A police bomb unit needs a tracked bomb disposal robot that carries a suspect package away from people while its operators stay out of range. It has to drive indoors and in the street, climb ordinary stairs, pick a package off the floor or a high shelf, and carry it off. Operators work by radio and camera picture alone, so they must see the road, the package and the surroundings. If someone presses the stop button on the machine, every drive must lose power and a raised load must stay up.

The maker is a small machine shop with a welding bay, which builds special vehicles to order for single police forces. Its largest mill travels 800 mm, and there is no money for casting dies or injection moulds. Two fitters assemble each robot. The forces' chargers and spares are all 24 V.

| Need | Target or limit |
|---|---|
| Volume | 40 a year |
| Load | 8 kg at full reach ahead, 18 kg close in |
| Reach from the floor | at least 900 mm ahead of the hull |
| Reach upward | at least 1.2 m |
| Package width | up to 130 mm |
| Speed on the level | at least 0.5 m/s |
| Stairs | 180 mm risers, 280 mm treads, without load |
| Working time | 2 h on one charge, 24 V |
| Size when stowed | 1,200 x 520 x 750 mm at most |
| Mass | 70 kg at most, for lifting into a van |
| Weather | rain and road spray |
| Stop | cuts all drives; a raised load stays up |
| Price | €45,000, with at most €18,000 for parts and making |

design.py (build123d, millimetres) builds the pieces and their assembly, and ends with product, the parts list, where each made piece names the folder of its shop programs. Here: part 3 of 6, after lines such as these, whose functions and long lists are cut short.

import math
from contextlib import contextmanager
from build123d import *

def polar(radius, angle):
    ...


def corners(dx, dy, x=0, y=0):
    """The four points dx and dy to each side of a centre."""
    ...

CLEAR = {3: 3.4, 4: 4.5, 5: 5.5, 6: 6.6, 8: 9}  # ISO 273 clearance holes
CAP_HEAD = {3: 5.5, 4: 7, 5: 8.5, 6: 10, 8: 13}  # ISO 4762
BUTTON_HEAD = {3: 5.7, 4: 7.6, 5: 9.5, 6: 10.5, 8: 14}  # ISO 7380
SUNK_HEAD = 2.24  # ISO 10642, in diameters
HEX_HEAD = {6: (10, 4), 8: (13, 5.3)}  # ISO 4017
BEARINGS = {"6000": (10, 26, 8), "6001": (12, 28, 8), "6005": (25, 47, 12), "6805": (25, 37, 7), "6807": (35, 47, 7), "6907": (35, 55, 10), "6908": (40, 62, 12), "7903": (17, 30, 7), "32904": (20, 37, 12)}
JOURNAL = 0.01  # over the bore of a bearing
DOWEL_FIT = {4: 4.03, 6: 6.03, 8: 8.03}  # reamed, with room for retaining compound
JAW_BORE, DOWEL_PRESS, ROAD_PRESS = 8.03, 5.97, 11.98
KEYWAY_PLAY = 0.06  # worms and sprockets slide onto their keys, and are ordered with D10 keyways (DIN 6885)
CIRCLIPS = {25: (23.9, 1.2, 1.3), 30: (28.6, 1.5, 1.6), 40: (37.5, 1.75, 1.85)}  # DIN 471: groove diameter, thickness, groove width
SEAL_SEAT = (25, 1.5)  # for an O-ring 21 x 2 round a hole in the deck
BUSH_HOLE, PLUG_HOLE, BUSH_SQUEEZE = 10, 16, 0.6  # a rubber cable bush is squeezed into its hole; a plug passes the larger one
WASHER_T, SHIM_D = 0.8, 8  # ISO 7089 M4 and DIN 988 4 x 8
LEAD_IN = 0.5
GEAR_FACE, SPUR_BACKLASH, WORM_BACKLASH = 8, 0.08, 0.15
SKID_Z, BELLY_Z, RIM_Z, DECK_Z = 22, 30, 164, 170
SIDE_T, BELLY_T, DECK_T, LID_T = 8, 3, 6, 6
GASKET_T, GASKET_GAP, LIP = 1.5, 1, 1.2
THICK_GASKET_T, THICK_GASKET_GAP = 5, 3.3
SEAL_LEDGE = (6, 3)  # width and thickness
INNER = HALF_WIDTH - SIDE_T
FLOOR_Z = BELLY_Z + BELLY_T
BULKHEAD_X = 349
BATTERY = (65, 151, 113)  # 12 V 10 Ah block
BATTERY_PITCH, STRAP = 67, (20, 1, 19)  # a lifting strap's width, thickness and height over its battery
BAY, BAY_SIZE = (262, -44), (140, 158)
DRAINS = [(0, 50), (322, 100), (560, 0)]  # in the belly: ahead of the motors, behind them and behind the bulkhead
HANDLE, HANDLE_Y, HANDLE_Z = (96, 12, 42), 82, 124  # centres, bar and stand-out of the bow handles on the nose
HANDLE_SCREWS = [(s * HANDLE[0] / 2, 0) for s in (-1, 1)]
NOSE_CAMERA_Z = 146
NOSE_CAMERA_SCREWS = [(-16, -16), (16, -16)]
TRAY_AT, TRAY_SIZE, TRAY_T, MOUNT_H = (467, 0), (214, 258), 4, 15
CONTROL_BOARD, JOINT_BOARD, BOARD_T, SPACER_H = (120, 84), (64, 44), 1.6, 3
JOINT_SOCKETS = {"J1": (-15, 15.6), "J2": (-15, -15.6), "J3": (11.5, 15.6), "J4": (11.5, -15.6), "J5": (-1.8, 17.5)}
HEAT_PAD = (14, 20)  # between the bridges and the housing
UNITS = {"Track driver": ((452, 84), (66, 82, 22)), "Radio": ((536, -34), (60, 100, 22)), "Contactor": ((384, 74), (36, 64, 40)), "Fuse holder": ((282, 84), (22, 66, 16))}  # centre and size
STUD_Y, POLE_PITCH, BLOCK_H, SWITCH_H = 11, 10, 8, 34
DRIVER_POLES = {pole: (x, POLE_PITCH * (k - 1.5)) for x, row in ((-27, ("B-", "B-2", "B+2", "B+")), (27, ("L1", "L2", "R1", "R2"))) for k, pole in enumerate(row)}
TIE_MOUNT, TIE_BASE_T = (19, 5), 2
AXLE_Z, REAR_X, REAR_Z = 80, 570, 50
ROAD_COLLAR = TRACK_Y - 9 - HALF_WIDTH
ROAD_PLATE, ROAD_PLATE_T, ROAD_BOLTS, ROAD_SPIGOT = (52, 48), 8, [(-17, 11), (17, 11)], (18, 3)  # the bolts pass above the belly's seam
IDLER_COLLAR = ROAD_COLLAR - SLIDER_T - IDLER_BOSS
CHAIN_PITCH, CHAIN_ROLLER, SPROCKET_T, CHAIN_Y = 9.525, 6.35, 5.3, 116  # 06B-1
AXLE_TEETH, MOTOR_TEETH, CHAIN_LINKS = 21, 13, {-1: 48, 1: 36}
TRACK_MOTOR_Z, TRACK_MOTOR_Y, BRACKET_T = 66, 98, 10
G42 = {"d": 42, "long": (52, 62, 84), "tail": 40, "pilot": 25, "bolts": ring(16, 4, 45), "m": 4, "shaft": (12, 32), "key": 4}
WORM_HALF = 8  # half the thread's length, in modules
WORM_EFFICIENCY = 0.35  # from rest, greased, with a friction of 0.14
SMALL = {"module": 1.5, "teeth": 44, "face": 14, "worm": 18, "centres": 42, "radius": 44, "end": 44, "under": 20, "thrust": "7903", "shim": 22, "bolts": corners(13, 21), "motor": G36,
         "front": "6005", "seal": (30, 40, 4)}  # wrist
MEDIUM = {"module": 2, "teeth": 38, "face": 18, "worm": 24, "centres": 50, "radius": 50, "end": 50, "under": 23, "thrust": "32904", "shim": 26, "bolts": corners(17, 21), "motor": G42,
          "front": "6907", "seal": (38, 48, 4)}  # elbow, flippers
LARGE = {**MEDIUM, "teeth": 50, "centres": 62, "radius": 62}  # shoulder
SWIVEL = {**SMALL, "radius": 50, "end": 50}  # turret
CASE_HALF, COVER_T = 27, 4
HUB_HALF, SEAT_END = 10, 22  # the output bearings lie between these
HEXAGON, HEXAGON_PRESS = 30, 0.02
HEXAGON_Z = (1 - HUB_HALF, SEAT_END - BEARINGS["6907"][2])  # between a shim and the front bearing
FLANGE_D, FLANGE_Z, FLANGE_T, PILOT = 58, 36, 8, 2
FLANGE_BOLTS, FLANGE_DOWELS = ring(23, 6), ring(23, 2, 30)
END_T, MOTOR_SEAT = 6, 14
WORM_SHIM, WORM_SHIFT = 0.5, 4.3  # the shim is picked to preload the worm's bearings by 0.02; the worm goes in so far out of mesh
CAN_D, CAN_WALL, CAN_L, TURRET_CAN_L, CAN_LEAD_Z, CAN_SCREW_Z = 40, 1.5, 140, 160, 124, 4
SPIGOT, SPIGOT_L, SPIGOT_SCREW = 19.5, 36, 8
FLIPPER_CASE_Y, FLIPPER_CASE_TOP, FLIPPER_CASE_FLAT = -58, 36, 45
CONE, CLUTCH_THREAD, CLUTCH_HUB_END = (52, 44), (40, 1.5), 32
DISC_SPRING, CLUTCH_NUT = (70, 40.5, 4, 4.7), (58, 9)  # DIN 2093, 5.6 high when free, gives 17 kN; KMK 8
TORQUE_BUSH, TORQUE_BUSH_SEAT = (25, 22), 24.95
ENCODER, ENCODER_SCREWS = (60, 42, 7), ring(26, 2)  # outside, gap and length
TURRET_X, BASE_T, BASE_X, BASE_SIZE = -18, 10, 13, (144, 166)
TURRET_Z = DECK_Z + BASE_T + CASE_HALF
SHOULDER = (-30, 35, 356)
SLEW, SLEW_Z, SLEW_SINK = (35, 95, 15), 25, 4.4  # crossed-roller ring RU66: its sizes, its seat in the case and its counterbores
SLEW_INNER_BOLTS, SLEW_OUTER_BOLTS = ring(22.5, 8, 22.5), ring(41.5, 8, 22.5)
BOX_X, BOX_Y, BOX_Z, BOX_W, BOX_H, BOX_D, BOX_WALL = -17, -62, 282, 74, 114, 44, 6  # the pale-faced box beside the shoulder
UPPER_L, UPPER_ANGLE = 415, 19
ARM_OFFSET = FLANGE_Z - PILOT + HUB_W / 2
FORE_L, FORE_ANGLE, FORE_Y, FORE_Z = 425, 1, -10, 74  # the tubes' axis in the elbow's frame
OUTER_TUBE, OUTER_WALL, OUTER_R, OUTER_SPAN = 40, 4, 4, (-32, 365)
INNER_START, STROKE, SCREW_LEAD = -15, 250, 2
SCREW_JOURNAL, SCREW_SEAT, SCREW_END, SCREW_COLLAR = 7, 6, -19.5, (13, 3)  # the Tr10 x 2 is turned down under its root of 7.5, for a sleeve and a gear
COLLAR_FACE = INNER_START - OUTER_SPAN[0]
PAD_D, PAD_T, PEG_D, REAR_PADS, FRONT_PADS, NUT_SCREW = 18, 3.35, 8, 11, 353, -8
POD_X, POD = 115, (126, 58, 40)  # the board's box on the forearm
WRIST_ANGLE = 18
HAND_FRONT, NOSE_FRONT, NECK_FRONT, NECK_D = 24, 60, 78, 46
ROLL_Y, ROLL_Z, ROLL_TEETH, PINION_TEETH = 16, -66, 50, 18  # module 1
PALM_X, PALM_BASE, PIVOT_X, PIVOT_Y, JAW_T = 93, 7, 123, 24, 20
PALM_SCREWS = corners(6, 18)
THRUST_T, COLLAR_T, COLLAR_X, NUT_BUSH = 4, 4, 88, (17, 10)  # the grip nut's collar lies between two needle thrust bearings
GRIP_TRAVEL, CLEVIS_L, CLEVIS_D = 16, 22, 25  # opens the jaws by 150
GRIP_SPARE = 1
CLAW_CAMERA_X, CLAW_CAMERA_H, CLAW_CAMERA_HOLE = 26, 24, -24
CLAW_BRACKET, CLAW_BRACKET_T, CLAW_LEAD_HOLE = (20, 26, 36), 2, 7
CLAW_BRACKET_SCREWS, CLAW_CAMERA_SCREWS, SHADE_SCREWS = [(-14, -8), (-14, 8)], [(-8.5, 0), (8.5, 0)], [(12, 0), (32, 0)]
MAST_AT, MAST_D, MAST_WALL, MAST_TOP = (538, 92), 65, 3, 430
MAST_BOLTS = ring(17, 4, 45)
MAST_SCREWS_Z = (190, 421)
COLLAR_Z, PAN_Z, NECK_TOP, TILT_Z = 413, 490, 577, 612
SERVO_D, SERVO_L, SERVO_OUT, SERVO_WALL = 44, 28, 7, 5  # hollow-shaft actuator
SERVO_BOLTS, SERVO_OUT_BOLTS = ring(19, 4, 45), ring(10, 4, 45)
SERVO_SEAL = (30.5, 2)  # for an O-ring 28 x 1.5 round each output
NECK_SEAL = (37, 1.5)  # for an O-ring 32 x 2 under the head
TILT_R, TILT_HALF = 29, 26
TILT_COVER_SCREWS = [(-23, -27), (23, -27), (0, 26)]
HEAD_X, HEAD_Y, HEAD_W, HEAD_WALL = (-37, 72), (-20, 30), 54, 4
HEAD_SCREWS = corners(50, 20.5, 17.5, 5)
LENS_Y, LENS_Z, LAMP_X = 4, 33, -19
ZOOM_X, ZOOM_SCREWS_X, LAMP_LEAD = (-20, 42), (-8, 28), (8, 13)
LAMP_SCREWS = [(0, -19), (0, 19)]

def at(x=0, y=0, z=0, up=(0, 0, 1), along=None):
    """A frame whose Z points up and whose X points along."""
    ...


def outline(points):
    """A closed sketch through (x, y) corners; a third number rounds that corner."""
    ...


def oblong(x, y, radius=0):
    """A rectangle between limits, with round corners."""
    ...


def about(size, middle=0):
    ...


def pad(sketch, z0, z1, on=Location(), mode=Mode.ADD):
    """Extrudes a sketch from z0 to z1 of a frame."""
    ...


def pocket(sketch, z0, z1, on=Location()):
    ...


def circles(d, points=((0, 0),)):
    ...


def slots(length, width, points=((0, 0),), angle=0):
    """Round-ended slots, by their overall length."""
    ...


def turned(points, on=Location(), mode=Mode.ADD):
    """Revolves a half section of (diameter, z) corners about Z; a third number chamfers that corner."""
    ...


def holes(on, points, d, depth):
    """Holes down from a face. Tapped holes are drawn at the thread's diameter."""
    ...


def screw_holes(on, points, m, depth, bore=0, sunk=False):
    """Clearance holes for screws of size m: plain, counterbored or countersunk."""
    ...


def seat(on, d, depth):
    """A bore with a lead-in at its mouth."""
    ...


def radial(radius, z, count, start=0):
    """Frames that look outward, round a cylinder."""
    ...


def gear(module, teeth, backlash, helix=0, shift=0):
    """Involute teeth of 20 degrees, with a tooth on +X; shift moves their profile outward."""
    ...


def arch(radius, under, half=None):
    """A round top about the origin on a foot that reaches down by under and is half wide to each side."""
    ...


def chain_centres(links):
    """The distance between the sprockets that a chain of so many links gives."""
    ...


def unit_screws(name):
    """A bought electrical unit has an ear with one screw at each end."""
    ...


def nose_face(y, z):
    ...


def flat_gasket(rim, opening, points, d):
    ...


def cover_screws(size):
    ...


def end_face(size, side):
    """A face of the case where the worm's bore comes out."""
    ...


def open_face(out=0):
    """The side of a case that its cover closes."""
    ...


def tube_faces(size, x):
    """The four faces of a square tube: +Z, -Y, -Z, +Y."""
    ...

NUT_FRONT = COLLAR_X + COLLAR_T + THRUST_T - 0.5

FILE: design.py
def make_grip_nut():  # the motor turns it inside the spindle, and it draws the rod
    back = HAND_FRONT + 3
    with BuildPart() as nut:
        turned([(0, back), (14.97, back, 0.5), (14.97, COLLAR_X), (26, COLLAR_X, 0.3), (26, COLLAR_X + COLLAR_T, 0.3), (11.97, COLLAR_X + COLLAR_T), (11.97, NUT_FRONT, 0.3), (0, NUT_FRONT)])
        holes(at(z=NUT_FRONT), [(0, 0)], 8, 28)
        seat(at(z=back, up=(0, 0, -1)), 6, 13)
        pocket(slots(22, 2.1, angle=90), 0, 8, at(0, 0, back, (1, 0, 0)))
    return nut.part


PALM_FLOOR = PALM_X + PALM_BASE
CLEVIS_X, GRIP_PIN_X = PALM_FLOOR + GRIP_SPARE, PIVOT_X - GRIP_TRAVEL / 2
GRIP_STOP_X = CLEVIS_X + CLEVIS_L + GRIP_TRAVEL + 2
ROD_THREAD = (PALM_FLOOR - 28, CLEVIS_X - 3)


def make_grip_rod():
    with BuildPart() as rod:
        turned([(0, ROD_THREAD[0]), (8, ROD_THREAD[0], 1), (8, ROD_THREAD[1]), (6.2, ROD_THREAD[1]), (6.2, CLEVIS_X), (CLEVIS_D, CLEVIS_X), (CLEVIS_D, CLEVIS_X + CLEVIS_L), (0, CLEVIS_X + CLEVIS_L)])
        pad(oblong(about(JAW_T), about(14)), ROD_THREAD[0], CLEVIS_X + CLEVIS_L, mode=Mode.INTERSECT)
        pocket(oblong(about(11), about(20)), CLEVIS_X + 3, CLEVIS_X + CLEVIS_L)
        holes(at(JAW_T / 2, 0, GRIP_PIN_X, (1, 0, 0)), [(0, 0)], DOWEL_FIT[6], JAW_T)
    return rod.part


def make_palm():
    """X runs along the claw, and the jaws swing about Z."""
    half = JAW_T / 2 + 6
    with BuildPart() as palm:
        upper = [(PALM_X, 24), (PIVOT_X - 6, PIVOT_Y + 10, 10), (PIVOT_X + 9, PIVOT_Y + 10, 10), (GRIP_STOP_X + 7, 0, 12)]
        pad(outline(upper + [(p[0], -p[1], *p[2:]) for p in upper[-2::-1]]), -half, half)
        pocket(oblong((PALM_FLOOR, GRIP_STOP_X + 10), about(80)), *about(JAW_T + 0.4))
        holes(at(z=half), [(PIVOT_X, -PIVOT_Y), (PIVOT_X, PIVOT_Y)], DOWEL_FIT[8], 2 * half)
        holes(at(z=half), [(GRIP_STOP_X, 0)], DOWEL_FIT[4], 2 * half)
        holes(at(z=half), [(GRIP_PIN_X, 0)], CLEAR[6], 2 * half)  # the rod's pin goes in through this
        floor = at(PALM_FLOOR, 0, 0, (1, 0, 0), (0, 0, -1))
        holes(floor, [(0, 0)], 9, PALM_BASE)
        holes(at(PALM_X, 0, 0, (-1, 0, 0)), [(0, 0)], 26.2, COLLAR_X + COLLAR_T + THRUST_T + 0.1 - PALM_X)  # AXK 1226, with 0.1 of end play
        screw_holes(floor, PALM_SCREWS, 4, PALM_BASE, bore=4)
    return palm.part


JAW_PAD, JAW_TIP, JAW_FLANK, FLANK_PAD_L = (26, 3), 118, ((12, 24), (84, -10)), 54
LEVER, LEVER_L = Rot(0, 0, math.degrees(math.atan2(-PIVOT_Y, -GRIP_TRAVEL / 2))), math.hypot(PIVOT_Y, GRIP_TRAVEL / 2)
LEVER_Z, LEVER_SLOT, SLOT_AT, LINER_WALL = (0.2, 5.2), (7.8, 6.1), [(LEVER_L - 0.65, 0)], 1.5


def make_jaw():
    """A cranked finger about its pivot, with a slotted lever that reaches in to the rod's pin."""
    face = JAW_PAD[1] - PIVOT_Y
    with BuildPart() as jaw:
        pad(outline([(-11, -10, 9), (11, -10, 9), (*JAW_FLANK[0], 5.5), (*JAW_FLANK[1], 8), (JAW_TIP - JAW_PAD[0] - 2, face, 1), (JAW_TIP, face), (JAW_TIP, face + 7, 3), (96, 0, 20), (-4, 51, 6)]), *about(JAW_T))
        pad(slots(LEVER_L + 15, 15, [(LEVER_L / 2, 0)]), *LEVER_Z, LEVER)
        pocket(slots(*(size + 2 * LINER_WALL + 0.04 for size in LEVER_SLOT), SLOT_AT), *LEVER_Z, LEVER)
        holes(at(z=JAW_T / 2), [(0, 0)], JAW_BORE, JAW_T)
        holes(at(z=JAW_T / 2), [(16 + 18 * k, 31.5 - 9 * k) for k in range(4)], 7, JAW_T)
    return jaw.part


def make_jaw_liner():  # hardened; the rod's pin bears on it
    with BuildPart() as liner:
        pad(slots(*(size + 2 * LINER_WALL for size in LEVER_SLOT)), *LEVER_Z)
        pocket(slots(*LEVER_SLOT), *LEVER_Z)
    return liner.part


def rubber_pad(length):
    with BuildPart() as grip:
        pad(oblong((-length, 0), about(JAW_T), 2), 0, JAW_PAD[1])
    return grip.part


def make_jaw_pad():
    return rubber_pad(JAW_PAD[0])


def make_flank_pad():  # pipes are held in the vee between the cranks
    return rubber_pad(FLANK_PAD_L)


def make_claw_camera_bracket():
    (foot, wide, high), t = CLAW_BRACKET, CLAW_BRACKET_T
    with BuildPart() as bracket:
        with BuildSketch(Plane.XZ):
            add(outline([(-foot, 0), (0, 0, 2 * t), (0, high), (-t, high), (-t, t, t), (-foot, t)]))
        extrude(amount=wide / 2, both=True)
        screw_holes(at(z=t), CLAW_BRACKET_SCREWS, 3, t)
        screw_holes(at(0, 0, CLAW_CAMERA_H, (1, 0, 0)), CLAW_CAMERA_SCREWS, 3, t)
        holes(at(0, 0, CLAW_CAMERA_H, (1, 0, 0)), [(0, 0)], CLAW_LEAD_HOLE, t)
    return bracket.part


def make_sunshade():
    with BuildPart() as shade:
        pad(oblong((2, 54), about(30), 4), 0, 4)
        screw_holes(at(z=4), SHADE_SCREWS, 3, 4)
    return shade.part

# ================================================================ mast; Z is the height above the deck
def make_mast_foot():
    with BuildPart() as foot:
        turned([(20, SEAL_SEAT[1]), SEAL_SEAT, (SEAL_SEAT[0], 0), (MAST_D - 2 * MAST_WALL - 0.2, 0), (MAST_D - 2 * MAST_WALL - 0.2, 32, 1), (46, 32), (46, 6), (20, 6, 1)])
        screw_holes(at(z=6), MAST_BOLTS, 5, 6)
        for face in radial(MAST_D / 2, MAST_SCREWS_Z[0] - DECK_Z, 4):
            holes(face, [(0, 0)], 4, 11)
    return foot.part


def make_mast_tube():
    with BuildPart() as tube:
        turned([(MAST_D - 2 * MAST_WALL, 0), (MAST_D, 0), (MAST_D, MAST_TOP - DECK_Z), (MAST_D - 2 * MAST_WALL, MAST_TOP - DECK_Z)])
        for z, d in zip(MAST_SCREWS_Z, (CLEAR[4], 3)):
            for face in radial(MAST_D / 2, z - DECK_Z, 4):
                holes(face, [(0, 0)], d, 4)
    return tube.part


def make_mast_gasket():
    with BuildPart() as gasket:
        pad(circles(MAST_D), 0, THICK_GASKET_T)
        pocket(circles(54), 0, THICK_GASKET_T)
    return gasket.part


def make_pan_housing():
    top, socket = PAN_Z - COLLAR_Z, MAST_TOP + THICK_GASKET_GAP - COLLAR_Z
    with BuildPart() as housing:
        turned([(MAST_D + 0.2, 0, LEAD_IN), (78, 0, 2), (78, 32, 3), (62, 32), (62, 43), (70, 43), (70, top, 3), (29, top), (29, top - SERVO_WALL), (54, top - SERVO_WALL), (54, socket), (MAST_D + 0.2, socket)])
        holes(at(z=top - SERVO_WALL, up=(0, 0, -1)), [(0, 0)], *SERVO_SEAL)
        screw_holes(at(z=top), SERVO_BOLTS, 3, SERVO_WALL, sunk=True)
        for face in radial(39, MAST_SCREWS_Z[1] - COLLAR_Z, 4):
            screw_holes(face, [(0, 0)], 3, 8)
    return housing.part


NECK_Z = PAN_Z - SERVO_WALL + SERVO_OUT


def make_mast_neck():
    top = NECK_TOP - NECK_Z
    with BuildPart() as neck:
        turned([(12, 0), (56, 0, 0.5), (56, 18), (42, 44), (42, top, 0.5), (NECK_SEAL[0], top), (NECK_SEAL[0], top - NECK_SEAL[1]), (32, top - NECK_SEAL[1], 0.3), (32, 4), (12, 4)])
        screw_holes(at(z=4), SERVO_OUT_BOLTS, 3, 4)
        for face in radial(21, top - 6, 2):
            screw_holes(face, [(0, 0)], 3, 6)
    return neck.part


def make_tilt_housing():
    """Z is the tilt axis, toward the camera."""
    under = TILT_Z - NECK_TOP
    with BuildPart() as housing:
        pad(arch(TILT_R, under), -TILT_HALF, TILT_HALF)
        with BuildSketch(Plane.XY.offset(-TILT_HALF)):
            Circle(SERVO_D / 2 + 1)
            add(oblong(about(26), (3 - under, 0), 5.5))
        extrude(amount=2 * TILT_HALF - SERVO_WALL, mode=Mode.SUBTRACT)
        holes(at(z=TILT_HALF), [(0, 0)], 29, SERVO_WALL)
        holes(at(z=TILT_HALF - SERVO_WALL, up=(0, 0, -1)), [(0, 0)], *SERVO_SEAL)
        screw_holes(at(z=TILT_HALF), SERVO_BOLTS, 3, SERVO_WALL, sunk=True)
        pocket(circles(3, TILT_COVER_SCREWS), -TILT_HALF, 8 - TILT_HALF)
        sole = at(0, -under, 0, (0, -1, 0))
        pad(circles(31.9), 0, 12, sole)
        pocket(circles(BUSH_HOLE), -8, 12, sole)
        for face in radial(16, 6, 2):
            holes(sole * face, [(0, 0)], 3, 7)
    return housing.part


def make_tilt_cover():
    with BuildPart() as cover:
        pad(arch(TILT_R, TILT_Z - NECK_TOP), -2, 0)
        screw_holes(at(), TILT_COVER_SCREWS, 3, 2)
    return cover.part


def head_room(wall=HEAD_WALL, radius=10):
    return oblong(*((low + wall, high - wall) for low, high in (HEAD_X, HEAD_Y)), radius)


def make_camera_gasket():
    return flat_gasket(head_room(LIP, 5.5), head_room(), HEAD_SCREWS, CLEAR[3])


def make_camera_housing():
    """Z is the tilt axis, and the lens looks along -X."""
    with BuildPart() as housing:
        pad(oblong(HEAD_X, HEAD_Y, 5), 0, HEAD_W + GASKET_GAP)
        pocket(head_room(LIP, 5.5), HEAD_W, HEAD_W + GASKET_GAP)
        pocket(head_room(), HEAD_WALL, HEAD_W)
        holes(at(z=HEAD_W), HEAD_SCREWS, 3, 8)
        screw_holes(at(z=HEAD_WALL), SERVO_OUT_BOLTS, 3, HEAD_WALL)
        holes(at(z=HEAD_WALL), [(0, 0)], 12, HEAD_WALL)
        front = at(HEAD_X[0], LENS_Y, LENS_Z, (-1, 0, 0))
        holes(front, [(0, 0)], 32.4, 2)
        holes(front, [(0, 0)], 22, HEAD_WALL + 1)
        screw_holes(at(0, HEAD_Y[0], LENS_Z, (0, -1, 0)), [(x, 0) for x in ZOOM_SCREWS_X], 3, HEAD_WALL)
        roof = at(LAMP_X + 2, HEAD_Y[1], HEAD_W / 2, (0, 1, 0))
        holes(roof, LAMP_SCREWS, 3, HEAD_WALL)
        holes(roof, [LAMP_LEAD], BUSH_HOLE, HEAD_WALL)
    return housing.part


def make_camera_lid():
    with BuildPart() as lid:
        pad(oblong(HEAD_X, HEAD_Y, 5), 0, 2)
        screw_holes(at(z=2), HEAD_SCREWS, 3, 2)
    return lid.part


# ================================================================ bought parts
def hexagon(across):
    with BuildSketch(mode=Mode.PRIVATE) as sketch:
        RegularPolygon(across / 2, 6, major_radius=False)
    return sketch.sketch


def make_cap_screw(m, length):
    with BuildPart() as screw:
        turned([(0, -length), (m, -length, 0.1 * m), (m, 0), (CAP_HEAD[m], 0), (CAP_HEAD[m], m, 0.1 * m), (0, m)])
        pocket(hexagon({3: 2.5, 4: 3, 5: 4, 6: 5, 8: 6}[m]), 0.45 * m, m)
    return screw.part


def make_button_screw(m, length):
    head, high = BUTTON_HEAD[m], 0.55 * m
    with BuildPart() as screw:
        turned([(0, -length), (m, -length, 0.1 * m), (m, 0), (head, 0), (head, 0.15 * high), (0.9 * head, 0.4 * high), (0.48 * head, high), (0, high)])
        pocket(hexagon({3: 2, 4: 2.5, 5: 3, 6: 4, 8: 5}[m]), 0.4 * high, high)
    return screw.part


def make_sunk_screw(m, length):
    with BuildPart() as screw:
        turned([(0, -length), (m, -length, 0.1 * m), (m, (1 - SUNK_HEAD) * m / 2), (SUNK_HEAD * m, 0), (0, 0)])
        pocket(hexagon({3: 2, 4: 2.5, 5: 3, 6: 4}[m]), -0.44 * m, 0)
    return screw.part


def make_jack_screw(m, length):
    across, high = HEX_HEAD[m]
    with BuildPart() as bolt:
        turned([(0, -length), (m, -length, 0.6), (m, 0), (0, 0)])
        pad(hexagon(across), 0, high)
    return bolt.part


def make_nut(m, across, high):
    with BuildPart() as nut:
        pad(hexagon(across), 0, high)
        holes(at(z=high), [(0, 0)], m, high)
    return nut.part


def make_set_screw(m):
    with BuildPart() as screw:
        turned([(0, -8), (m, -8, 0.45), (m, 0), (0, 0)])
        pocket(hexagon(m / 2), -2, 0)
    return screw.part


def make_clamp_knob():
    with BuildPart() as knob:
        turned([(0, -12), (6, -12, 0.6), (6, 0), (12, 0), (12, 7), (22, 7, 0.5), (22, 12, 0.5), (0, 12)])
    return knob.part


def make_eye_bolt():
    with BuildPart() as eye:
        turned([(0, -13), (6, -13, 0.6), (6, 0), (20, 0), (17, 6), (0, 6)])
        with Locations(at(z=18.2, up=(0, 1, 0))):
            Torus(14, 4)
    return eye.part


def make_bow_handle():
    centres, bar, high = HANDLE
    with BuildPart() as handle:
        with BuildLine(Plane.XZ) as bow:
            FilletPolyline((-centres / 2, 0), (-centres / 2, high - bar / 2), (centres / 2, high - bar / 2), (centres / 2, 0), radius=bar)
        sweep(circles(bar, HANDLE_SCREWS[:1]), bow.line)
        pocket(circles(6, HANDLE_SCREWS), 0, 14)
    return handle.part


def make_sleeve(bore, outside, length):  # washers and spacers
    with BuildPart() as sleeve:
        turned([(bore, 0), (outside, 0), (outside, length), (bore, length)])
    return sleeve.part


def make_lip_seal(shaft, bore, wide):  # squeezed on its shaft and in its bore; the lip is not drawn
    return make_sleeve(shaft - 0.2, bore + 0.2, wide)


def make_flanged_bush(bore, outside, length, flange, thick):
    with BuildPart() as bush:
        turned([(bore, -length), (outside, -length, 0.3), (outside, 0), (flange, 0), (flange, thick), (bore, thick)])
    return bush.part


def make_o_ring(bore, cord):
    with BuildPart() as seal:
        Torus((bore + cord) / 2, cord / 2)
    return seal.part


def make_dowel(d, length):
    with BuildPart() as pin:
        turned([(0, 0), (d, 0, 0.4), (d, length, 0.4), (0, length)])
    return pin.part


def make_key(wide, high, length, form):
    with BuildPart() as key:
        pad(slots(length, wide, angle=90) if form == "A" else oblong(about(wide), about(length)), 0, high)
    return key.part


def make_circlip(d):
    floor, thick, _ = CIRCLIPS[d]
    outside = 1.14 * d + 2.5
    with BuildPart() as clip:
        turned([(floor, 0), (outside, 0), (outside, thick), (floor, thick)])
        pocket(oblong(about(0.1 * d), (0, d)), 0, thick)
    return clip.part


def make_inner_ring(size):
    bore, outside, wide = BEARINGS[size]
    return make_sleeve(bore, bore + 0.32 * (outside - bore), wide)


def make_outer_ring(size):
    """With the seals, which stand a little back from the faces."""
    bore, outside, wide = BEARINGS[size]
    lip, land = bore + 0.32 * (outside - bore) + 0.2, outside - 0.28 * (outside - bore)
    with BuildPart() as race:
        turned([(lip, 0.3), (land, 0.3), (land, 0), (outside, 0, 0.3), (outside, wide, 0.3), (land, wide), (land, wide - 0.3), (lip, wide - 0.3)])
    return race.part


def make_slewing_outer_ring():
    """With its rollers and seals."""
    _, outside, wide = SLEW
    with BuildPart() as race:
        turned([(59.2, 0.5), (74, 0.5), (74, 0), (outside, 0, 0.6), (outside, wide, 0.6), (74, wide), (74, wide - 0.5), (59.2, wide - 0.5)])
        screw_holes(at(z=wide), SLEW_OUTER_BOLTS, 4, wide, bore=SLEW_SINK)
    return race.part


def make_slewing_inner_ring():
    bore, _, wide = SLEW
    with BuildPart() as race:
        turned([(bore, 0, 0.6), (59, 0), (59, wide), (bore, wide, 0.6)])
        holes(at(z=wide), SLEW_INNER_BOLTS, 4, wide)
    return race.part


def make_worm(size):
    """Single start, right hand, with a lead angle under 5 degrees."""
    module, lead = size["module"], math.pi * size["module"]
    tip, root = size["worm"] + 2 * module, size["worm"] - 2.5 * module
    thread, neck, end = WORM_HALF * module, 32, size["end"] + PILOT
    (journal, _, wide), (bore, shaft), key = BEARINGS[size["thrust"]], size["motor"]["shaft"], size["motor"]["key"]
    gap = lambda d: lead / 4 + (d - size["worm"]) / 2 * math.tan(math.radians(20))
    half = [(tip, thread), (root - 0.25, thread), (root - 0.25, neck), (journal + 3.5, neck), (journal + 3.5, end - wide), (journal + JOURNAL, end - wide), (journal + JOURNAL, end, LEAD_IN), (0, end)]
    with BuildPart(mode=Mode.PRIVATE) as turn:
        with BuildLine() as path:
            Helix(lead, lead, size["worm"] / 2)
        with BuildSketch(Plane.XZ):
            Polygon((root / 2, -gap(root)), (tip / 2 + 0.3, -gap(tip + 0.6)), (tip / 2 + 0.3, gap(tip + 0.6)), (root / 2, gap(root)), align=None)
        sweep(path=path.line, is_frenet=True)
    with BuildPart() as screw:
        turned([(p[0], -p[1], *p[2:]) for p in half[::-1]] + half)
        for k in range(-3, 3):
            add(turn.part.moved(Pos(0, 0, k * lead)), mode=Mode.SUBTRACT)
        deep = shaft - MOTOR_SEAT + PILOT + 2
        seat(at(z=end), bore, deep)  # the motor's shaft plugs in here
        pocket(oblong((0, bore / 2 + 0.46 * key), about(key + KEYWAY_PLAY)), end - deep, end)
    return screw.part


def throated_rim(size):
    """A worm wheel's teeth. They wrap round the worm, so that the flanks touch along lines."""
    module, teeth, half = size["module"], size["teeth"], size["face"] / 2
    throat = size["worm"] / 2 + 1.5 * module
    sag, twist = throat - math.sqrt(throat**2 - half**2), math.degrees(size["face"] / (size["worm"] * teeth))
    loft([gear(module, teeth, WORM_BACKLASH, s * twist, abs(s) * sag).moved(Pos(0, 0, s * half)) for s in (-1, 0, 1)])
    pad(circles(module * (teeth + 3)), -HUB_HALF, HUB_HALF, mode=Mode.INTERSECT)


def webbed_rim(size):
    throated_rim(size)
    for span in ((-HUB_HALF, -4), (4, HUB_HALF)):
        pocket(circles(size["module"] * (size["teeth"] - 8)), *span)


def make_worm_wheel(size, shaft, keys):
    with BuildPart() as wheel:
        webbed_rim(size)
        pad(circles(shaft + 15), *about(size["face"]))
        pad(circles(shaft + 7), -HUB_HALF, HUB_HALF)
        for way in (-1, 1):
            seat(at(z=way * HUB_HALF, up=(0, 0, way)), shaft + 0.03, HUB_HALF)
        for k in range(keys):
            pocket(oblong((0, shaft / 2 + 3.3), about(8)), -HUB_HALF, HUB_HALF, Rot(0, 0, 180 * k))  # DIN 6885 key 8 x 7
    return wheel.part


def make_hexagon_worm_wheel(size):
    with BuildPart() as wheel:
        webbed_rim(size)
        pad(circles(52), *about(size["face"]))
        pad(circles(41), *HEXAGON_Z)
        pocket(hexagon(HEXAGON), *HEXAGON_Z)
        turned([(0, 0), (HEXAGON + 5, 0), (HEXAGON - 1, -1), (0, -1)], at(z=HEXAGON_Z[1]), Mode.SUBTRACT)  # lead-in
    return wheel.part


def make_flipper_worm_wheel():
    with BuildPart() as wheel:
        throated_rim(MEDIUM)
        pad(circles(DISC_SPRING[0] + 1), 0, HUB_HALF)
        turned([(0, -HUB_HALF), (CONE[0], -HUB_HALF), (CONE[1], HUB_HALF), (0, HUB_HALF)], mode=Mode.SUBTRACT)
    return wheel.part


def make_disc_spring():
    outside, bore, thick, high = DISC_SPRING
    with BuildPart() as spring:
        turned([(bore, high - thick), (outside, 0), (outside, thick), (bore, high)])
    return spring.part


def make_clutch_nut():
    outside, high = CLUTCH_NUT
    with BuildPart() as nut:
        turned([(CLUTCH_THREAD[0], 0), (outside, 0, 2), (outside, high), (CLUTCH_THREAD[0], high)])
        for angle in range(0, 360, 90):
            pocket(oblong(about(5, outside / 2), about(6)), 0, high, Rot(0, 0, angle))
    return nut.part


def make_torque_bush():
    outside, long = TORQUE_BUSH
    with BuildPart() as mount:
        turned([(8.2, 0), (15, 0), (15, 1), (outside, 1, 0.5), (outside, long - 1, 0.5), (15, long - 1), (15, long), (8.2, long)])
    return mount.part


def make_encoder_stator():
    outside, gap, long = ENCODER
    with BuildPart() as stator:
        turned([(gap + 0.6, 0), (outside, 0), (outside, long), (gap + 0.6, long)])
        screw_holes(at(z=long), ENCODER_SCREWS, 3, long, sunk=True)
    return stator.part


def make_gearbox(motor):
    with BuildPart() as box:
        turned([(0, -motor["long"][0]), (motor["d"], -motor["long"][0], 0.5), (motor["d"], 0, 0.5), (motor["pilot"], 0), (motor["pilot"], 2), (0, 2)])
        holes(at(), motor["bolts"], motor["m"], 8)
        holes(at(z=2), [(0, 0)], motor["shaft"][0] + 0.1, 14)
    return box.part


def make_motor(motor, tail=True):
    """The motor behind a gearbox, with the cover of its encoder."""
    front, long, cover = motor["long"]
    with BuildPart() as can:
        turned([(0, -front - long), (motor["d"] - 1, -front - long, 0.5), (motor["d"] - 1, -front), (0, -front)])
        if tail:
            pad(circles(motor["tail"]), -front - long - cover, -front - long)
    return can.part


def make_motor_tail(motor):
    """The cover over a motor's encoder, and over its spring brake if it has one."""
    end = -sum(motor["long"])
    with BuildPart() as cover:
        turned([(0, end), (motor["tail"], end, 1.5), (motor["tail"], end + motor["long"][2]), (0, end + motor["long"][2])])
    return cover.part


def fitted_key(d, wide, z0, z1):
    """The key that a bought shaft comes with."""
    pad(slots(z1 - z0, wide - 0.04, angle=90), 0, d / 2 + 0.4 * wide, at(0, 0, (z0 + z1) / 2, (1, 0, 0)))


def make_motor_shaft(motor):
    d, length = motor["shaft"]
    with BuildPart() as shaft:
        turned([(0, -12), (d, -12), (d, length, 0.4), (0, length)])
        fitted_key(d, motor["key"], length - 2 * d, length - 2)
    return shaft.part


def make_sprocket(teeth, bore, key, hub, length):
    pitch = CHAIN_PITCH / 2 / math.sin(math.pi / teeth)
    with BuildPart() as sprocket:
        with BuildSketch():
            Circle(pitch + 2)
            with PolarLocations(pitch, teeth):
                Circle(0.51 * CHAIN_ROLLER, mode=Mode.SUBTRACT)
                Polygon((-1.4, -2.9), (3, -5), (3, 5), (-1.4, 2.9), align=None, mode=Mode.SUBTRACT)
        extrude(amount=SPROCKET_T)
        pad(circles(hub), SPROCKET_T, length)
        holes(at(z=length), [(0, 0)], bore, length)
        pocket(oblong((0, bore / 2 + 0.46 * key), about(key + KEYWAY_PLAY)), 0, length)
        if teeth == MOTOR_TEETH:
            holes(at(0, hub / 2, 12.5, (0, 1, 0)), [(0, 0)], 4, hub / 2)
    return sprocket.part


def chain_pins(links):
    """Where the pins lie, clockwise from the top of the axle's sprocket."""
    centres = chain_centres(links)
    big, small = (CHAIN_PITCH / 2 / math.sin(math.pi / n) for n in (AXLE_TEETH, MOTOR_TEETH))
    lean = math.degrees(math.asin((big - small) / centres))
    run, wrap = centres * math.cos(math.radians(lean)) / CHAIN_PITCH, MOTOR_TEETH * (0.5 - lean / 180)
    pins = []
    slope = math.degrees(math.asin((AXLE_Z - TRACK_MOTOR_Z) / centres))
    first = -(90 + lean + slope) * AXLE_TEETH / 360 % 1  # one roller lies straight ahead of the axle
    for s in (first + k for k in range(links)):
        if s < run:
            pins.append(Vector(polar(big, 90 - lean)) + Vector(polar(s * CHAIN_PITCH, -lean)))
        elif s < run + wrap:
            pins.append(Vector(centres, 0) + Vector(polar(small, 90 - lean - (s - run) * 360 / MOTOR_TEETH)))
        elif s < 2 * run + wrap:
            pins.append(Vector(centres, 0) + Vector(polar(small, lean - 90)) - Vector(polar((s - run - wrap) * CHAIN_PITCH, lean)))
        else:
            pins.append(Vector(polar(big, lean - 90 - (s - 2 * run - wrap) * 360 / AXLE_TEETH)))
    return pins


def make_chain(links):
    pins = chain_pins(links)
    with BuildPart() as chain:
        with BuildSketch(Plane.XY.offset(2.9), Plane.XY.offset(-5.3)):
            for a, b in zip(pins, pins[1:] + pins[:1]):
                with Locations(Location((a + b) / 2, math.degrees(math.atan2(b.Y - a.Y, b.X - a.X)))):
                    Rectangle(CHAIN_PITCH, 6.8)
            with Locations(pins):
                Circle(4.1)
        extrude(amount=2.4)
        pad(circles(CHAIN_ROLLER, pins), -2.9, 2.9)
    return chain.part


def make_lead_screw():
    """Tr10 x 2, self-locking. A nut on its end draws gear and sleeve against the end of the thread. Z is measured from the gear case's face."""
    shoulder, tip, journal = COLLAR_FACE + SCREW_COLLAR[1], COLLAR_FACE + STROKE + 38, SCREW_JOURNAL + JOURNAL
    with BuildPart() as screw:
        turned([(0, SCREW_END), (SCREW_SEAT, SCREW_END, 0.3), (SCREW_SEAT, 0), (journal, 0, 0.3), (journal, shoulder), (10, shoulder), (10, tip, 1), (0, tip)])
        fitted_key(SCREW_SEAT, 2, -13, -3)
    return screw.part


def make_lead_nut():
    with BuildPart() as nut:
        pad(oblong(about(SPIGOT), about(SPIGOT), 2), 0, 34)
        holes(at(z=34), [(0, 0)], 10.1, 34)
        holes(at(up=(0, 0, -1)), [(0, 0)], 14, 4)
        for face in radial(SPIGOT / 2, NUT_SCREW - INNER_START, 2):
            holes(face, [(0, 0)], 4, 6)
    return nut.part


def make_servo_case():
    with BuildPart() as case:
        turned([(14.1, -SERVO_L), (SERVO_D, -SERVO_L, 1), (SERVO_D, 0, 0.5), (28.1, 0), (28.1, -6), (14.1, -6)])
        holes(at(), SERVO_BOLTS, 3, 8)
    return case.part


def make_servo_output():
    with BuildPart() as output:
        turned([(11, -SERVO_L), (14, -SERVO_L), (14, -6), (28, -6), (28, SERVO_OUT, 0.5), (11, SERVO_OUT)])
        holes(at(z=SERVO_OUT), SERVO_OUT_BOLTS, 3, 8)
    return output.part


BATTERY_TABS = [(-20, 60), (20, 60)]


def make_battery():
    long, wide, high = BATTERY
    with BuildPart() as block:
        pad(oblong(about(long), about(wide), 3), 0, high)
        chamfer(block.edges().group_by(Axis.Z)[0], 2)
        for x, y in BATTERY_TABS:  # 6.3 mm tabs
            pad(oblong(about(6.3, x), (y - 11, y - 8)), high, high + 4)
            pad(oblong(about(6.3, x), (y - 11, y)), high + 3.6, high + 4.4)
    return block.part


def make_battery_strap():
    """Its ends are bonded to the battery's sides, and fingers go under its bow."""
    (wide, t, rise), half, top = STRAP, BATTERY[0] / 2, BATTERY[2]
    with BuildPart() as strap:
        with BuildSketch(Plane.XZ):
            add(outline([(-half - t, top - 60), (-half, top - 60), (-half, top + rise - t, 14), (half, top + rise - t, 14), (half, top - 60),
                         (half + t, top - 60), (half + t, top + rise, 14 + t), (-half - t, top + rise, 14 + t)]))
        extrude(amount=wide / 2, both=True)
    return strap.part


def make_unit(name):
    """A boxed electrical unit with two ears."""
    long, wide, high = UNITS[name][1]
    with BuildPart() as unit:
        pad(oblong(about(long), about(wide), 3), 0, 3)
        pad(oblong(about(long), about(wide - 20), 3), 3, high)
        screw_holes(at(z=3), unit_screws(name), 4, 3)
        if name in ("Track driver", "Radio"):  # cooling ribs
            pocket(slots(wide - 44, 3, [(x, 0) for x in range(-18, 19, 6)], 90), high - 5, high)
        else:
            pad(circles(5, [(0, -STUD_Y), (0, STUD_Y)]), high, high + 8)
        if name == "Track driver":
            for x, _ in (DRIVER_POLES["B-"], DRIVER_POLES["L1"]):
                pad(oblong(about(10, x), about(4 * POLE_PITCH)), high, high + BLOCK_H)
    return unit.part


def make_rubber_mount():
    with BuildPart() as mount:
        pad(circles(15), 0, MOUNT_H)
        holes(at(z=MOUNT_H), [(0, 0)], 4, 6.5)
        holes(at(up=(0, 0, -1)), [(0, 0)], 4, 6.5)
    return mount.part


def make_heat_pad():
    with BuildPart() as filler:
        pad(oblong(*map(about, HEAT_PAD)), 0, SPACER_H + 0.5)
    return filler.part


def make_tie_mount():
    wide, high = TIE_MOUNT
    with BuildPart() as mount:
        pad(oblong(about(wide), about(wide), 2), 0, 1.5)
        pad(oblong(about(10), about(6)), 1.5, high)
        pocket(oblong(about(5), about(6)), 1.5, high - 1.5)
    return mount.part


def make_tie_saddle():
    wide, high = TIE_MOUNT
    with BuildPart() as saddle:
        pad(oblong(about(12), about(wide), 2), 0, high)
        holes(at(z=high), [(0, 0)], 8, high - TIE_BASE_T)
        screw_holes(at(z=high), [(0, 0)], 4, high)
        pocket(oblong(about(5), about(wide)), TIE_BASE_T, high - 1.5)
    return saddle.part


def make_fan():  # without its blades
    with BuildPart() as fan:
        pad(oblong(about(40), about(40), 3), -10, 0)
        holes(at(), [(0, 0)], 38, 10)
        pad(circles(20), -10, -1)
        for angle in (0, 60, 120):
            pad(slots(39.5, 3, angle=angle), -10, -8)
        screw_holes(at(), corners(16, 16), 3, 10)
    return fan.part


def make_stop_button():
    with BuildPart() as button:
        turned([(0, -36), (15, -36), (15, -14), (16, -14), (16, 0), (22, 0), (22, 5), (14, 5), (14, 13), (30, 13, 1), (30, 23), (22, 27), (0, 27)])
    return button.part


def make_switch_knob():
    with BuildPart() as knob:
        turned([(0, -16), (22, -16), (22, 0), (38, 0), (36, 8), (0, 8)])
        pad(slots(34, 10), 8, 18)
    return knob.part


def make_switch_body():
    with BuildPart() as body:
        pad(oblong(about(36), about(44), 4), -DECK_T - SWITCH_H, -DECK_T)
        holes(at(z=-DECK_T), [(0, 0)], 22, 12)
    return body.part


def make_charging_socket():
    """With its screw cap."""
    with BuildPart() as inlet:
        turned([(0, -18), (16, -18), (16, 0), (22, 0), (22, 2), (19, 2), (19, 3), (21, 3), (21, 12, 1), (0, 12)])
    return inlet.part


def make_aerial_base():
    with BuildPart() as base:
        turned([(0, -16), (16, -16), (16, 0), (22, 0), (22, 6, 1), (14, 6), (14, 22), (11, 24), (11, 56), (6, 56), (6, 64, 0.6), (0, 64)])
    return base.part


def make_aerial_rod():
    with BuildPart() as rod:
        turned([(0, 68), (6, 68), (6, 56), (13, 56, 1), (12, 315, 2), (0, 315)])
    return rod.part


def make_drive_camera():
    """It looks along Z, with its lamp on top."""
    with BuildPart() as camera:
        pad(oblong(about(48), (-24, 30), 5), 0, 32)
        pad(oblong(about(30), (29, 52), 4), 14, 28)
        holes(at(z=32), [(0, 2)], 24, 3)
        holes(at(z=28), [(-7, 41), (7, 41)], 10, 1)
        pocket(circles(4, NOSE_CAMERA_SCREWS), 0, 9)
        pocket(circles(12), 0, 9)
    return camera.part


def make_claw_camera():
    """It looks along X."""
    with BuildPart() as camera:
        pad(oblong(about(24), about(24), 4), 0, 46, at(up=(1, 0, 0)))
        holes(at(46, up=(1, 0, 0)), [(0, 2)], 13, 2)
        holes(at(46, up=(1, 0, 0)), [(-7, -7), (7, -7)], 4.5, 1)  # two LEDs
        holes(at(up=(-1, 0, 0)), CLAW_CAMERA_SCREWS, 3, 8)
        holes(at(z=12), SHADE_SCREWS, 3, 6)
    return camera.part


def make_zoom_camera():
    """In the frame of its housing."""
    floor = HEAD_Y[0] + HEAD_WALL
    with BuildPart() as camera:
        pad(oblong(ZOOM_X, (floor, floor + 35), 2), *about(34, LENS_Z))
        pad(circles(24), 0, 10, at(ZOOM_X[0], LENS_Y, LENS_Z, (-1, 0, 0)))
        holes(at(0, floor, LENS_Z, (0, -1, 0)), [(x, 0) for x in ZOOM_SCREWS_X], 3, 6)
    return camera.part


def make_window():
    with BuildPart() as glass:
        pad(circles(32), -2, 0)
    return glass.part


def make_head_lamp():
    with BuildPart() as lamp:
        pad(oblong((-10, 14), about(46), 3), 0, 4)
        pad(oblong((-8, 10), about(20), 3), 4, 8)
        pad(oblong(about(28), (6, 28), 6), -14, 18, at(up=(-1, 0, 0), along=(0, -1, 0)))
        holes(at(-18, 0, 17, (-1, 0, 0)), [(0, 0)], 17, 2)
        screw_holes(at(z=4), LAMP_SCREWS, 3, 4)
    return lamp.part


# ================================================================ putting it together, in the fitter's order
PLACES, BODIES, JOINS, JOINTS, COUPLES, DRIVES, ORDER = {}, {"hull": []}, [], [], [], [], []
BENCH = [ORDER]  # the lists of steps that are being written
NAMED = {}  # copies that the wiring refers to
FLIP = Rot(180, 0, 0)
UP, DOWN = (0, 0, 1), (0, 0, -1)


def point(frame, x=0, y=0, z=0):
    return [round(v, 3) for v in (frame * Pos(x, y, z)).position]


def heading(frame, x=0, y=0, z=1):
    return [round(v, 6) for v in (frame * Pos(x, y, z)).position - frame.position]


def place(piece, frame, body):
    PLACES.setdefault(piece, []).append(frame)
    copy = f"{piece}-{len(PLACES[piece])}"
    BODIES.setdefault(body, []).append(copy)
    return copy


def frame_of(copy):
    piece, _, number = copy.rpartition("-")
    return PLACES[piece][int(number) - 1]


def step(parts, frame, way=UP, then=None, travel=120, **how):
    """One step: way is where the parts come from, in their frame. With then, they go that far and are lifted out."""
    if then:
        how["path"] = [[v * then for v in heading(frame, *way)], [0, 0, 200]]
    elif not {"in_place", "path"} & set(how):
        how.update({"from": heading(frame, *way), "travel": travel})
    BENCH[-1].append({"put": parts, **how} if BENCH[-1] else {"put": parts})


def put(piece, frame, body, way=UP, join=None, name=None, **how):
    copy = place(piece, frame, body)
    step([copy], frame, way, **how)
    if join:
        JOINS.append([copy, *join])
    if name:
        NAMED[name] = copy
    return copy


def screws(size, frame, points, body, way=UP, **how):
    """Screws whose heads bear on a face; way says to which side of it the heads stand."""
    frames = frame if isinstance(frame, list) else [frame]
    for face in frames:
        parts = [place(size, face * Pos(*p) * (FLIP if way == DOWN else Pos()), body) for p in points]
        step(parts, face, way, **how)
    return parts


def on_washers(size, frame, points, body, way=UP, stack=(("Washer M4", WASHER_T),), **how):
    """Screws with a stack of washers under each head."""
    for face in frame if isinstance(frame, list) else [frame]:
        for washer, thick in stack:
            step([place(washer, face * Pos(*p) * (FLIP if way == DOWN else Pos()), body) for p in points], face, way, **how)
            face = face * Pos(0, 0, way[2] * thick)
        parts = screws(size, face, points, body, way, **how)
    return parts


@contextmanager
def aside(name, frame, way=UP, **how):
    """What is put inside is built on the bench, and then goes on as one."""
    BENCH.append([])
    yield
    ORDER.append({"group": name, "steps": BENCH.pop()})
    step(["@" + name], frame, way, **how)


def body_of(copy):
    return next(body for body, parts in BODIES.items() if copy in parts)


def bearing_rings(size, frame, housing, shaft):
    """A ball bearing that stands on the frame, with its rings pressed into the housing and onto the shaft."""
    rings = [place(f"Bearing {size} {which} ring", frame, body_of(mate)) for which, mate in (("outer", housing), ("inner", shaft))]
    JOINS.extend([[rings[0], housing, "press"], [rings[1], shaft, "press"]])
    return rings


def bearing(size, frame, way, housing, shaft):
    step(bearing_rings(size, frame, housing, shaft), frame, way)


def circlip(d, frame, shaft):
    put(f"Circlip {d}", frame, body_of(shaft), join=(shaft, "snap"))


def bush(name, frame, wall, size="Cable bush 5", **how):
    put(size, frame, body_of(wall), join=(wall, "press"), name=name, **how)


def tie_mount(name, frame, wall):
    """The cable runs along the frame's X."""
    put("Tie mount", frame, body_of(wall), join=(wall, "glue"), name=name, travel=8)


def hinge(name, on, moves, frame, axis=UP, **more):
    JOINTS.append({"name": name, "type": "hinge", "on": on, "moves": moves, "at": point(frame), "axis": heading(frame, *axis), **more})


def gear_motor(kind, name, frame, body, rotor, shaft_frame=None, tail=False):
    """Gearbox, motor and shaft of one bought unit. Gives its fixed and its moving part."""
    parts = [place(f"{kind} gearbox", frame, body), place(f"{kind} motor shaft", shaft_frame or frame, rotor), place(f"{kind} motor", frame, body)]
    if tail:
        parts.append(place(f"{kind} motor tail", frame, body))
    NAMED[f"{name} motor"] = parts[-1]
    step(parts, frame, DOWN)
    return parts[:2]


def drive(joint, by, rated, peak, speed, **more):
    DRIVES.append({"joint": joint, "by": by, "rated": rated, "peak": peak, "speed": speed, **more})


def shimmed(gasket, face, points):
    """A gasket on the deck, with a steel shim held in each of its holes."""
    put(gasket, face, "hull")
    step([place("Lid shim", face * Pos(*p), "hull") for p in points], face, travel=10)


def worm_rating(joint, by, size, torque, rpm, overload):
    """A worm joint's drive, from its gear motor's rating and the share of it that the current limit allows."""
    rated = torque * size["teeth"] * WORM_EFFICIENCY
    drive(joint, by, int(rated), int(rated * overload), round(6 * rpm / size["teeth"], 1), brake=True)


def cover_up(gasket, lid, face, thick, screw, points, body):
    """A lid that is screwed down on its gasket, as far as the deck's shims or the box's lip."""
    if body == "hull":
        shimmed(gasket, face, points)
    else:
        put(gasket, face, body)
    put(lid, face * Pos(0, 0, GASKET_GAP), body)
    screws(screw, face * Pos(0, 0, GASKET_GAP + thick), points, body)


def board(piece, name, frame, points, body):
    spacers = [place("Board spacer", frame * Pos(*p), body) for p in points]
    step(spacers, frame)
    filler = piece == "Joint board" and (put("Heat pad", frame * Pos(JOINT_SOCKETS["J3"][0], 0), body), "glue")
    put(piece, frame * Pos(0, 0, SPACER_H), body, join=filler, name=name)
    screws("Cap screw M3x8", frame * Pos(0, 0, SPACER_H + BOARD_T), points, body)


def flanged_motor(kind, name, face, size, body, rotor, shaft_frame, can):
    """A gear motor on its flange, under its can if it has one. The leads leave toward +Y of the face."""
    motor = size["motor"]
    with aside(f"{name} motor", face):
        put("Motor flange" if can else "Shoulder motor flange", face, body)
        unit = gear_motor(kind, name, face * Pos(0, 0, MOTOR_SEAT) * Rot(0, 180, 0), body, rotor, shaft_frame, tail=not can)
        screws(f"Cap screw M{motor['m']}x12", face * Pos(0, 0, 7), motor["bolts"], body, DOWN)
        if can:
            mouth = face * Pos(0, 0, END_T)
            tube = put(can, mouth, body, name=f"{name} can")
            screws("Button screw M3x8", [mouth * f for f in radial(CAN_D / 2, CAN_SCREW_Z, 2, 90)], [(0, 0)], body)
            bush(f"{name} can bush", mouth * at(0, CAN_D / 2, CAN_LEAD_Z, (0, 1, 0)), tube)
            put("Can plug", mouth * Pos(0, 0, TURRET_CAN_L if can == "Turret can" else CAN_L), body, join=(tube, "glue"))
    screws("Cap screw M4x12", face * Pos(0, 0, END_T), size["bolts"], body)
    return unit

def worm_drive(name, size, case, wheel, kind, can=None, side=1, clock=0, leads=0):
    """The worm with its bearings, shim, cap and motor. clock is the angle of the wheel's first tooth, which sets the worm's."""
    frame, body, rotor, thrust = frame_of(case), body_of(case), f"{name} worm", size["thrust"]
    heavy = size["motor"] is G42
    axis = frame * at(0, -size["centres"], 0, (side, 0, 0)) * Rot(0, 0, -side * (clock + 90) * size["teeth"])
    piece = "Shoulder worm" if heavy else "Turret worm" if size is SWIVEL else "Small worm"
    screw = put(piece, axis, rotor, path=[heading(frame, 0, -WORM_SHIFT, 0), heading(axis, 0, 0, 120)])
    for end in (axis, axis * FLIP):
        bearing(thrust, end * Pos(0, 0, size["end"] + PILOT - BEARINGS[thrust][2]), UP, case, screw)
    closed = frame * end_face(size, -side)
    put(f"Worm shim {thrust}", closed * Pos(0, 0, PILOT), body)
    put("Large worm cap" if heavy else "Worm cap", closed, body)
    screws("Sunk screw M4x12", closed * Pos(0, 0, END_T), size["bolts"], body)
    unit = flanged_motor(kind, name, frame * end_face(size, side) * Rot(0, 0, leads), size, body, rotor, axis * Pos(0, 0, size["end"] + MOTOR_SEAT) * FLIP, can)
    hinge(rotor, body, rotor, axis, (0, 0, side))
    COUPLES.append({"follows": rotor, "drive": name, "ratio": -size["teeth"], "between": [screw, wheel]})
    return unit


def arm_joint(name, frame, size, pieces, body, moves, kind, clock, can=None, leads=0):
    """Shoulder, elbow or wrist, complete; pieces are its case, wheel and cover."""
    keyed = frame * Rot(0, 0, clock)
    light = size is SMALL
    shaft, cover = place("Joint shaft" if light else "Shoulder shaft", keyed, moves), place(pieces[2], frame, body)
    case = put(pieces[0], frame, body)
    bearing(size["front"], frame * Pos(0, 0, SEAT_END - BEARINGS[size["front"]][2]), DOWN, case, shaft)
    put("Joint seal" if light else "Shoulder seal", frame * Pos(0, 0, CASE_HALF - size["seal"][2]), body, join=(case, "press"))
    step([shaft], frame)
    for p in FLANGE_DOWELS[:1 if light else 2]:  # they carry the joint's torque into the link
        put("Dowel 6x16", keyed * Pos(*p, FLANGE_Z - FLANGE_T), moves, join=(shaft, "glue"))
    wheel = put(pieces[1], keyed, moves, DOWN, join=None if light else (shaft, "press"))
    if light:
        step([place("Key 8x7x20", keyed * face, moves) for face in radial(8.5, 0, 2)], frame, DOWN)
    else:
        put("Wheel shim", keyed * Pos(0, 0, -HUB_HALF), moves, DOWN)
    bearing("6005", frame * Pos(0, 0, -SEAT_END), DOWN, cover, shaft)
    circlip(25, keyed * Pos(0, 0, -SEAT_END) * FLIP, shaft)
    unit = worm_drive(name, size, case, wheel, kind, can, clock=clock, leads=leads)
    step([cover], frame, DOWN)
    screws("Button screw M4x10", frame * open_face(COVER_T), cover_screws(size), body)
    bush(f"{name} bush", frame * open_face(COVER_T), cover, "Grease plug" if size is LARGE else "Cable bush 5")
    return unit


def open_roller(name, piece, middle, stub):
    """A roller with its first bearing. As that goes onto the stub axle, a sleeve through the empty seat backs its inner ring."""
    wheel = put(piece, middle, name)
    bearing("6001", middle * FLIP * Pos(0, 0, 1), UP, wheel, stub)
    hinge(name, body_of(stub), name, Pos(middle.position), (0, -1, 0))
    return wheel


def close_roller(wheel, stub):
    """The second bearing is pressed on both its rings at once."""
    bearing("6001", frame_of(wheel) * Pos(0, 0, 1), UP, wheel, stub)


def idler(name, piece, frame, body):
    """A roller on its stub axle, screwed to the face that the frame lies on."""
    middle = frame * Pos(0, 0, IDLER_COLLAR + 9)
    with aside(name, frame):
        stub = place("Idler axle", frame, body)
        wheel = open_roller(name, piece, middle, stub)
        step([stub], frame, DOWN)
        close_roller(wheel, stub)
    screws("Button screw M8x30", middle * Pos(0, 0, 9), [(0, 0)], body)
    return wheel


def road_roller(name, frame):
    """A road roller on its bracket. The frame lies on the hull's side, with Y upward."""
    middle = frame * Pos(0, 0, ROAD_COLLAR + 9)
    with aside(f"{name} bracket", frame):
        bracket = put("Road bracket", frame, "hull")
        stub = put("Road axle", frame, "hull", DOWN, join=(bracket, "press"))
    screws("Sunk screw M6x25", frame * Pos(0, 0, ROAD_PLATE_T), ROAD_BOLTS, "hull")
    on_washers("Nut M6", frame * Pos(0, 0, -SIDE_T), ROAD_BOLTS, "hull", DOWN, [("Small bonded seal M6", 1)], then=9.5)
    with aside(name, frame):
        wheel = open_roller(name, "Road roller", middle, stub)
    close_roller(wheel, stub)
    on_washers("Button screw M5x10", middle * Pos(0, 0, 9), [(0, 0)], "hull", stack=[("Large washer M5", 1)])
    return wheel


def jack(frame, nut_x, tip_x, length, body):
    """An M6 jack screw that pushes along the frame's X, and its lock nut."""
    put("Nut M6", frame * at(nut_x, up=(-1, 0, 0)), body)
    put(f"Jack screw M6x{length}", frame * at(tip_x - length, up=(-1, 0, 0)), body)


def corded_belt(kind, frame, body):
    return put(f"{kind} track", frame, body, join=(put(f"{kind} cord", frame, body, in_place="wound"), "overmould"), in_place="wound")


SIDES = {-1: "left", 1: "right"}
WORLD = Location()
DECK = at(z=DECK_Z)
FLIPPER_CASE = at(0, FLIPPER_CASE_Y, AXLE_Z, (0, -1, 0), (-1, 0, 0))
TURRET = at(TURRET_X, 0, TURRET_Z)
SHOULDER_CASE = at(*SHOULDER, (0, -1, 0))
UPPER_ARM = SHOULDER_CASE * Rot(0, 0, UPPER_ANGLE) * Pos(0, 0, ARM_OFFSET)
ELBOW_CASE = UPPER_ARM * Pos(UPPER_L, 0, 0) * Rot(0, 180, 0)
FOREARM = ELBOW_CASE * Rot(0, 0, UPPER_ANGLE + FORE_ANGLE)
TUBES = FOREARM * Pos(0, FORE_Y, FORE_Z)
WRIST_CASE = TUBES * Pos(FORE_L, 0, 0) * Rot(0, 180, 0)
HAND = TUBES * Pos(FORE_L, 0, 0) * Rot(0, 0, -FORE_ANGLE - WRIST_ANGLE)
CLAW = HAND * Pos(0, ROLL_Y, ROLL_Z)
SHOULDER_BOX = at(BOX_X, BOX_Y, BOX_Z, (0, -1, 0))
FOREARM_BOX = TUBES * tube_faces(OUTER_TUBE, POD_X)[3]
TILT = at(*MAST_AT, TILT_Z, (0, -1, 0))
HEAD = TILT * Pos(0, 0, TILT_HALF - SERVO_WALL + SERVO_OUT)


def outward(side, x, y, z):
    """A frame on one side of the hull, with Z pointing away from its middle."""
    return at(x, side * y, z, (0, side, 0))


def build_hull():
    belly = put("Belly", WORLD, "hull")
    put("Battery pan", at(*BAY, FLOOR_Z), "hull", join=(belly, "weld"))  # TIG, as all of the tub
    wall = put("Bulkhead", at(BULKHEAD_X - SIDE_T / 2, 0, FLOOR_Z, (1, 0, 0)), "hull", (0, 1, 0), join=(belly, "weld"))
    put("Floor pad", at(z=FLOOR_Z), "hull", join=(belly, "weld"))
    bed = put("Motor bed", at(z=FLOOR_Z), "hull", join=(belly, "weld"))
    ledge = put("Seal ledge", at(z=RIM_Z - THICK_GASKET_GAP - SEAL_LEDGE[1]), "hull", join=(belly, "weld"))
    for piece, y, way in (("Hull side", -INNER, UP), ("Right hull side", INNER, DOWN)):
        side = put(piece, at(0, y, 0, (0, -1, 0)), "hull", way, join=(belly, "weld"))
        JOINS.extend([side, other, "weld"] for other in (wall, bed, ledge))
    for p in DRAINS:
        put("Drain plug", at(*p, BELLY_Z, DOWN), "hull", join=(belly, "press"))
    nose = nose_face(0, NOSE_CAMERA_Z)
    put("Drive camera", nose, "hull")
    screws("Button screw M4x10", nose * Pos(0, 0, -BELLY_T), NOSE_CAMERA_SCREWS, "hull", DOWN, then=20)
    bush("nose bush", nose * Pos(0, 0, -BELLY_T) * FLIP, belly)
    for side in SIDES:
        nose = nose_face(side * HANDLE_Y, HANDLE_Z)
        put("Bow handle", nose, "hull")
        on_washers("Button screw M6x16", nose * Pos(0, 0, -BELLY_T), HANDLE_SCREWS, "hull", DOWN, [("Bonded seal M6", 2.5)], path=[[25, 0, 0], [0, -side * 10, 0], [0, 0, 200]])
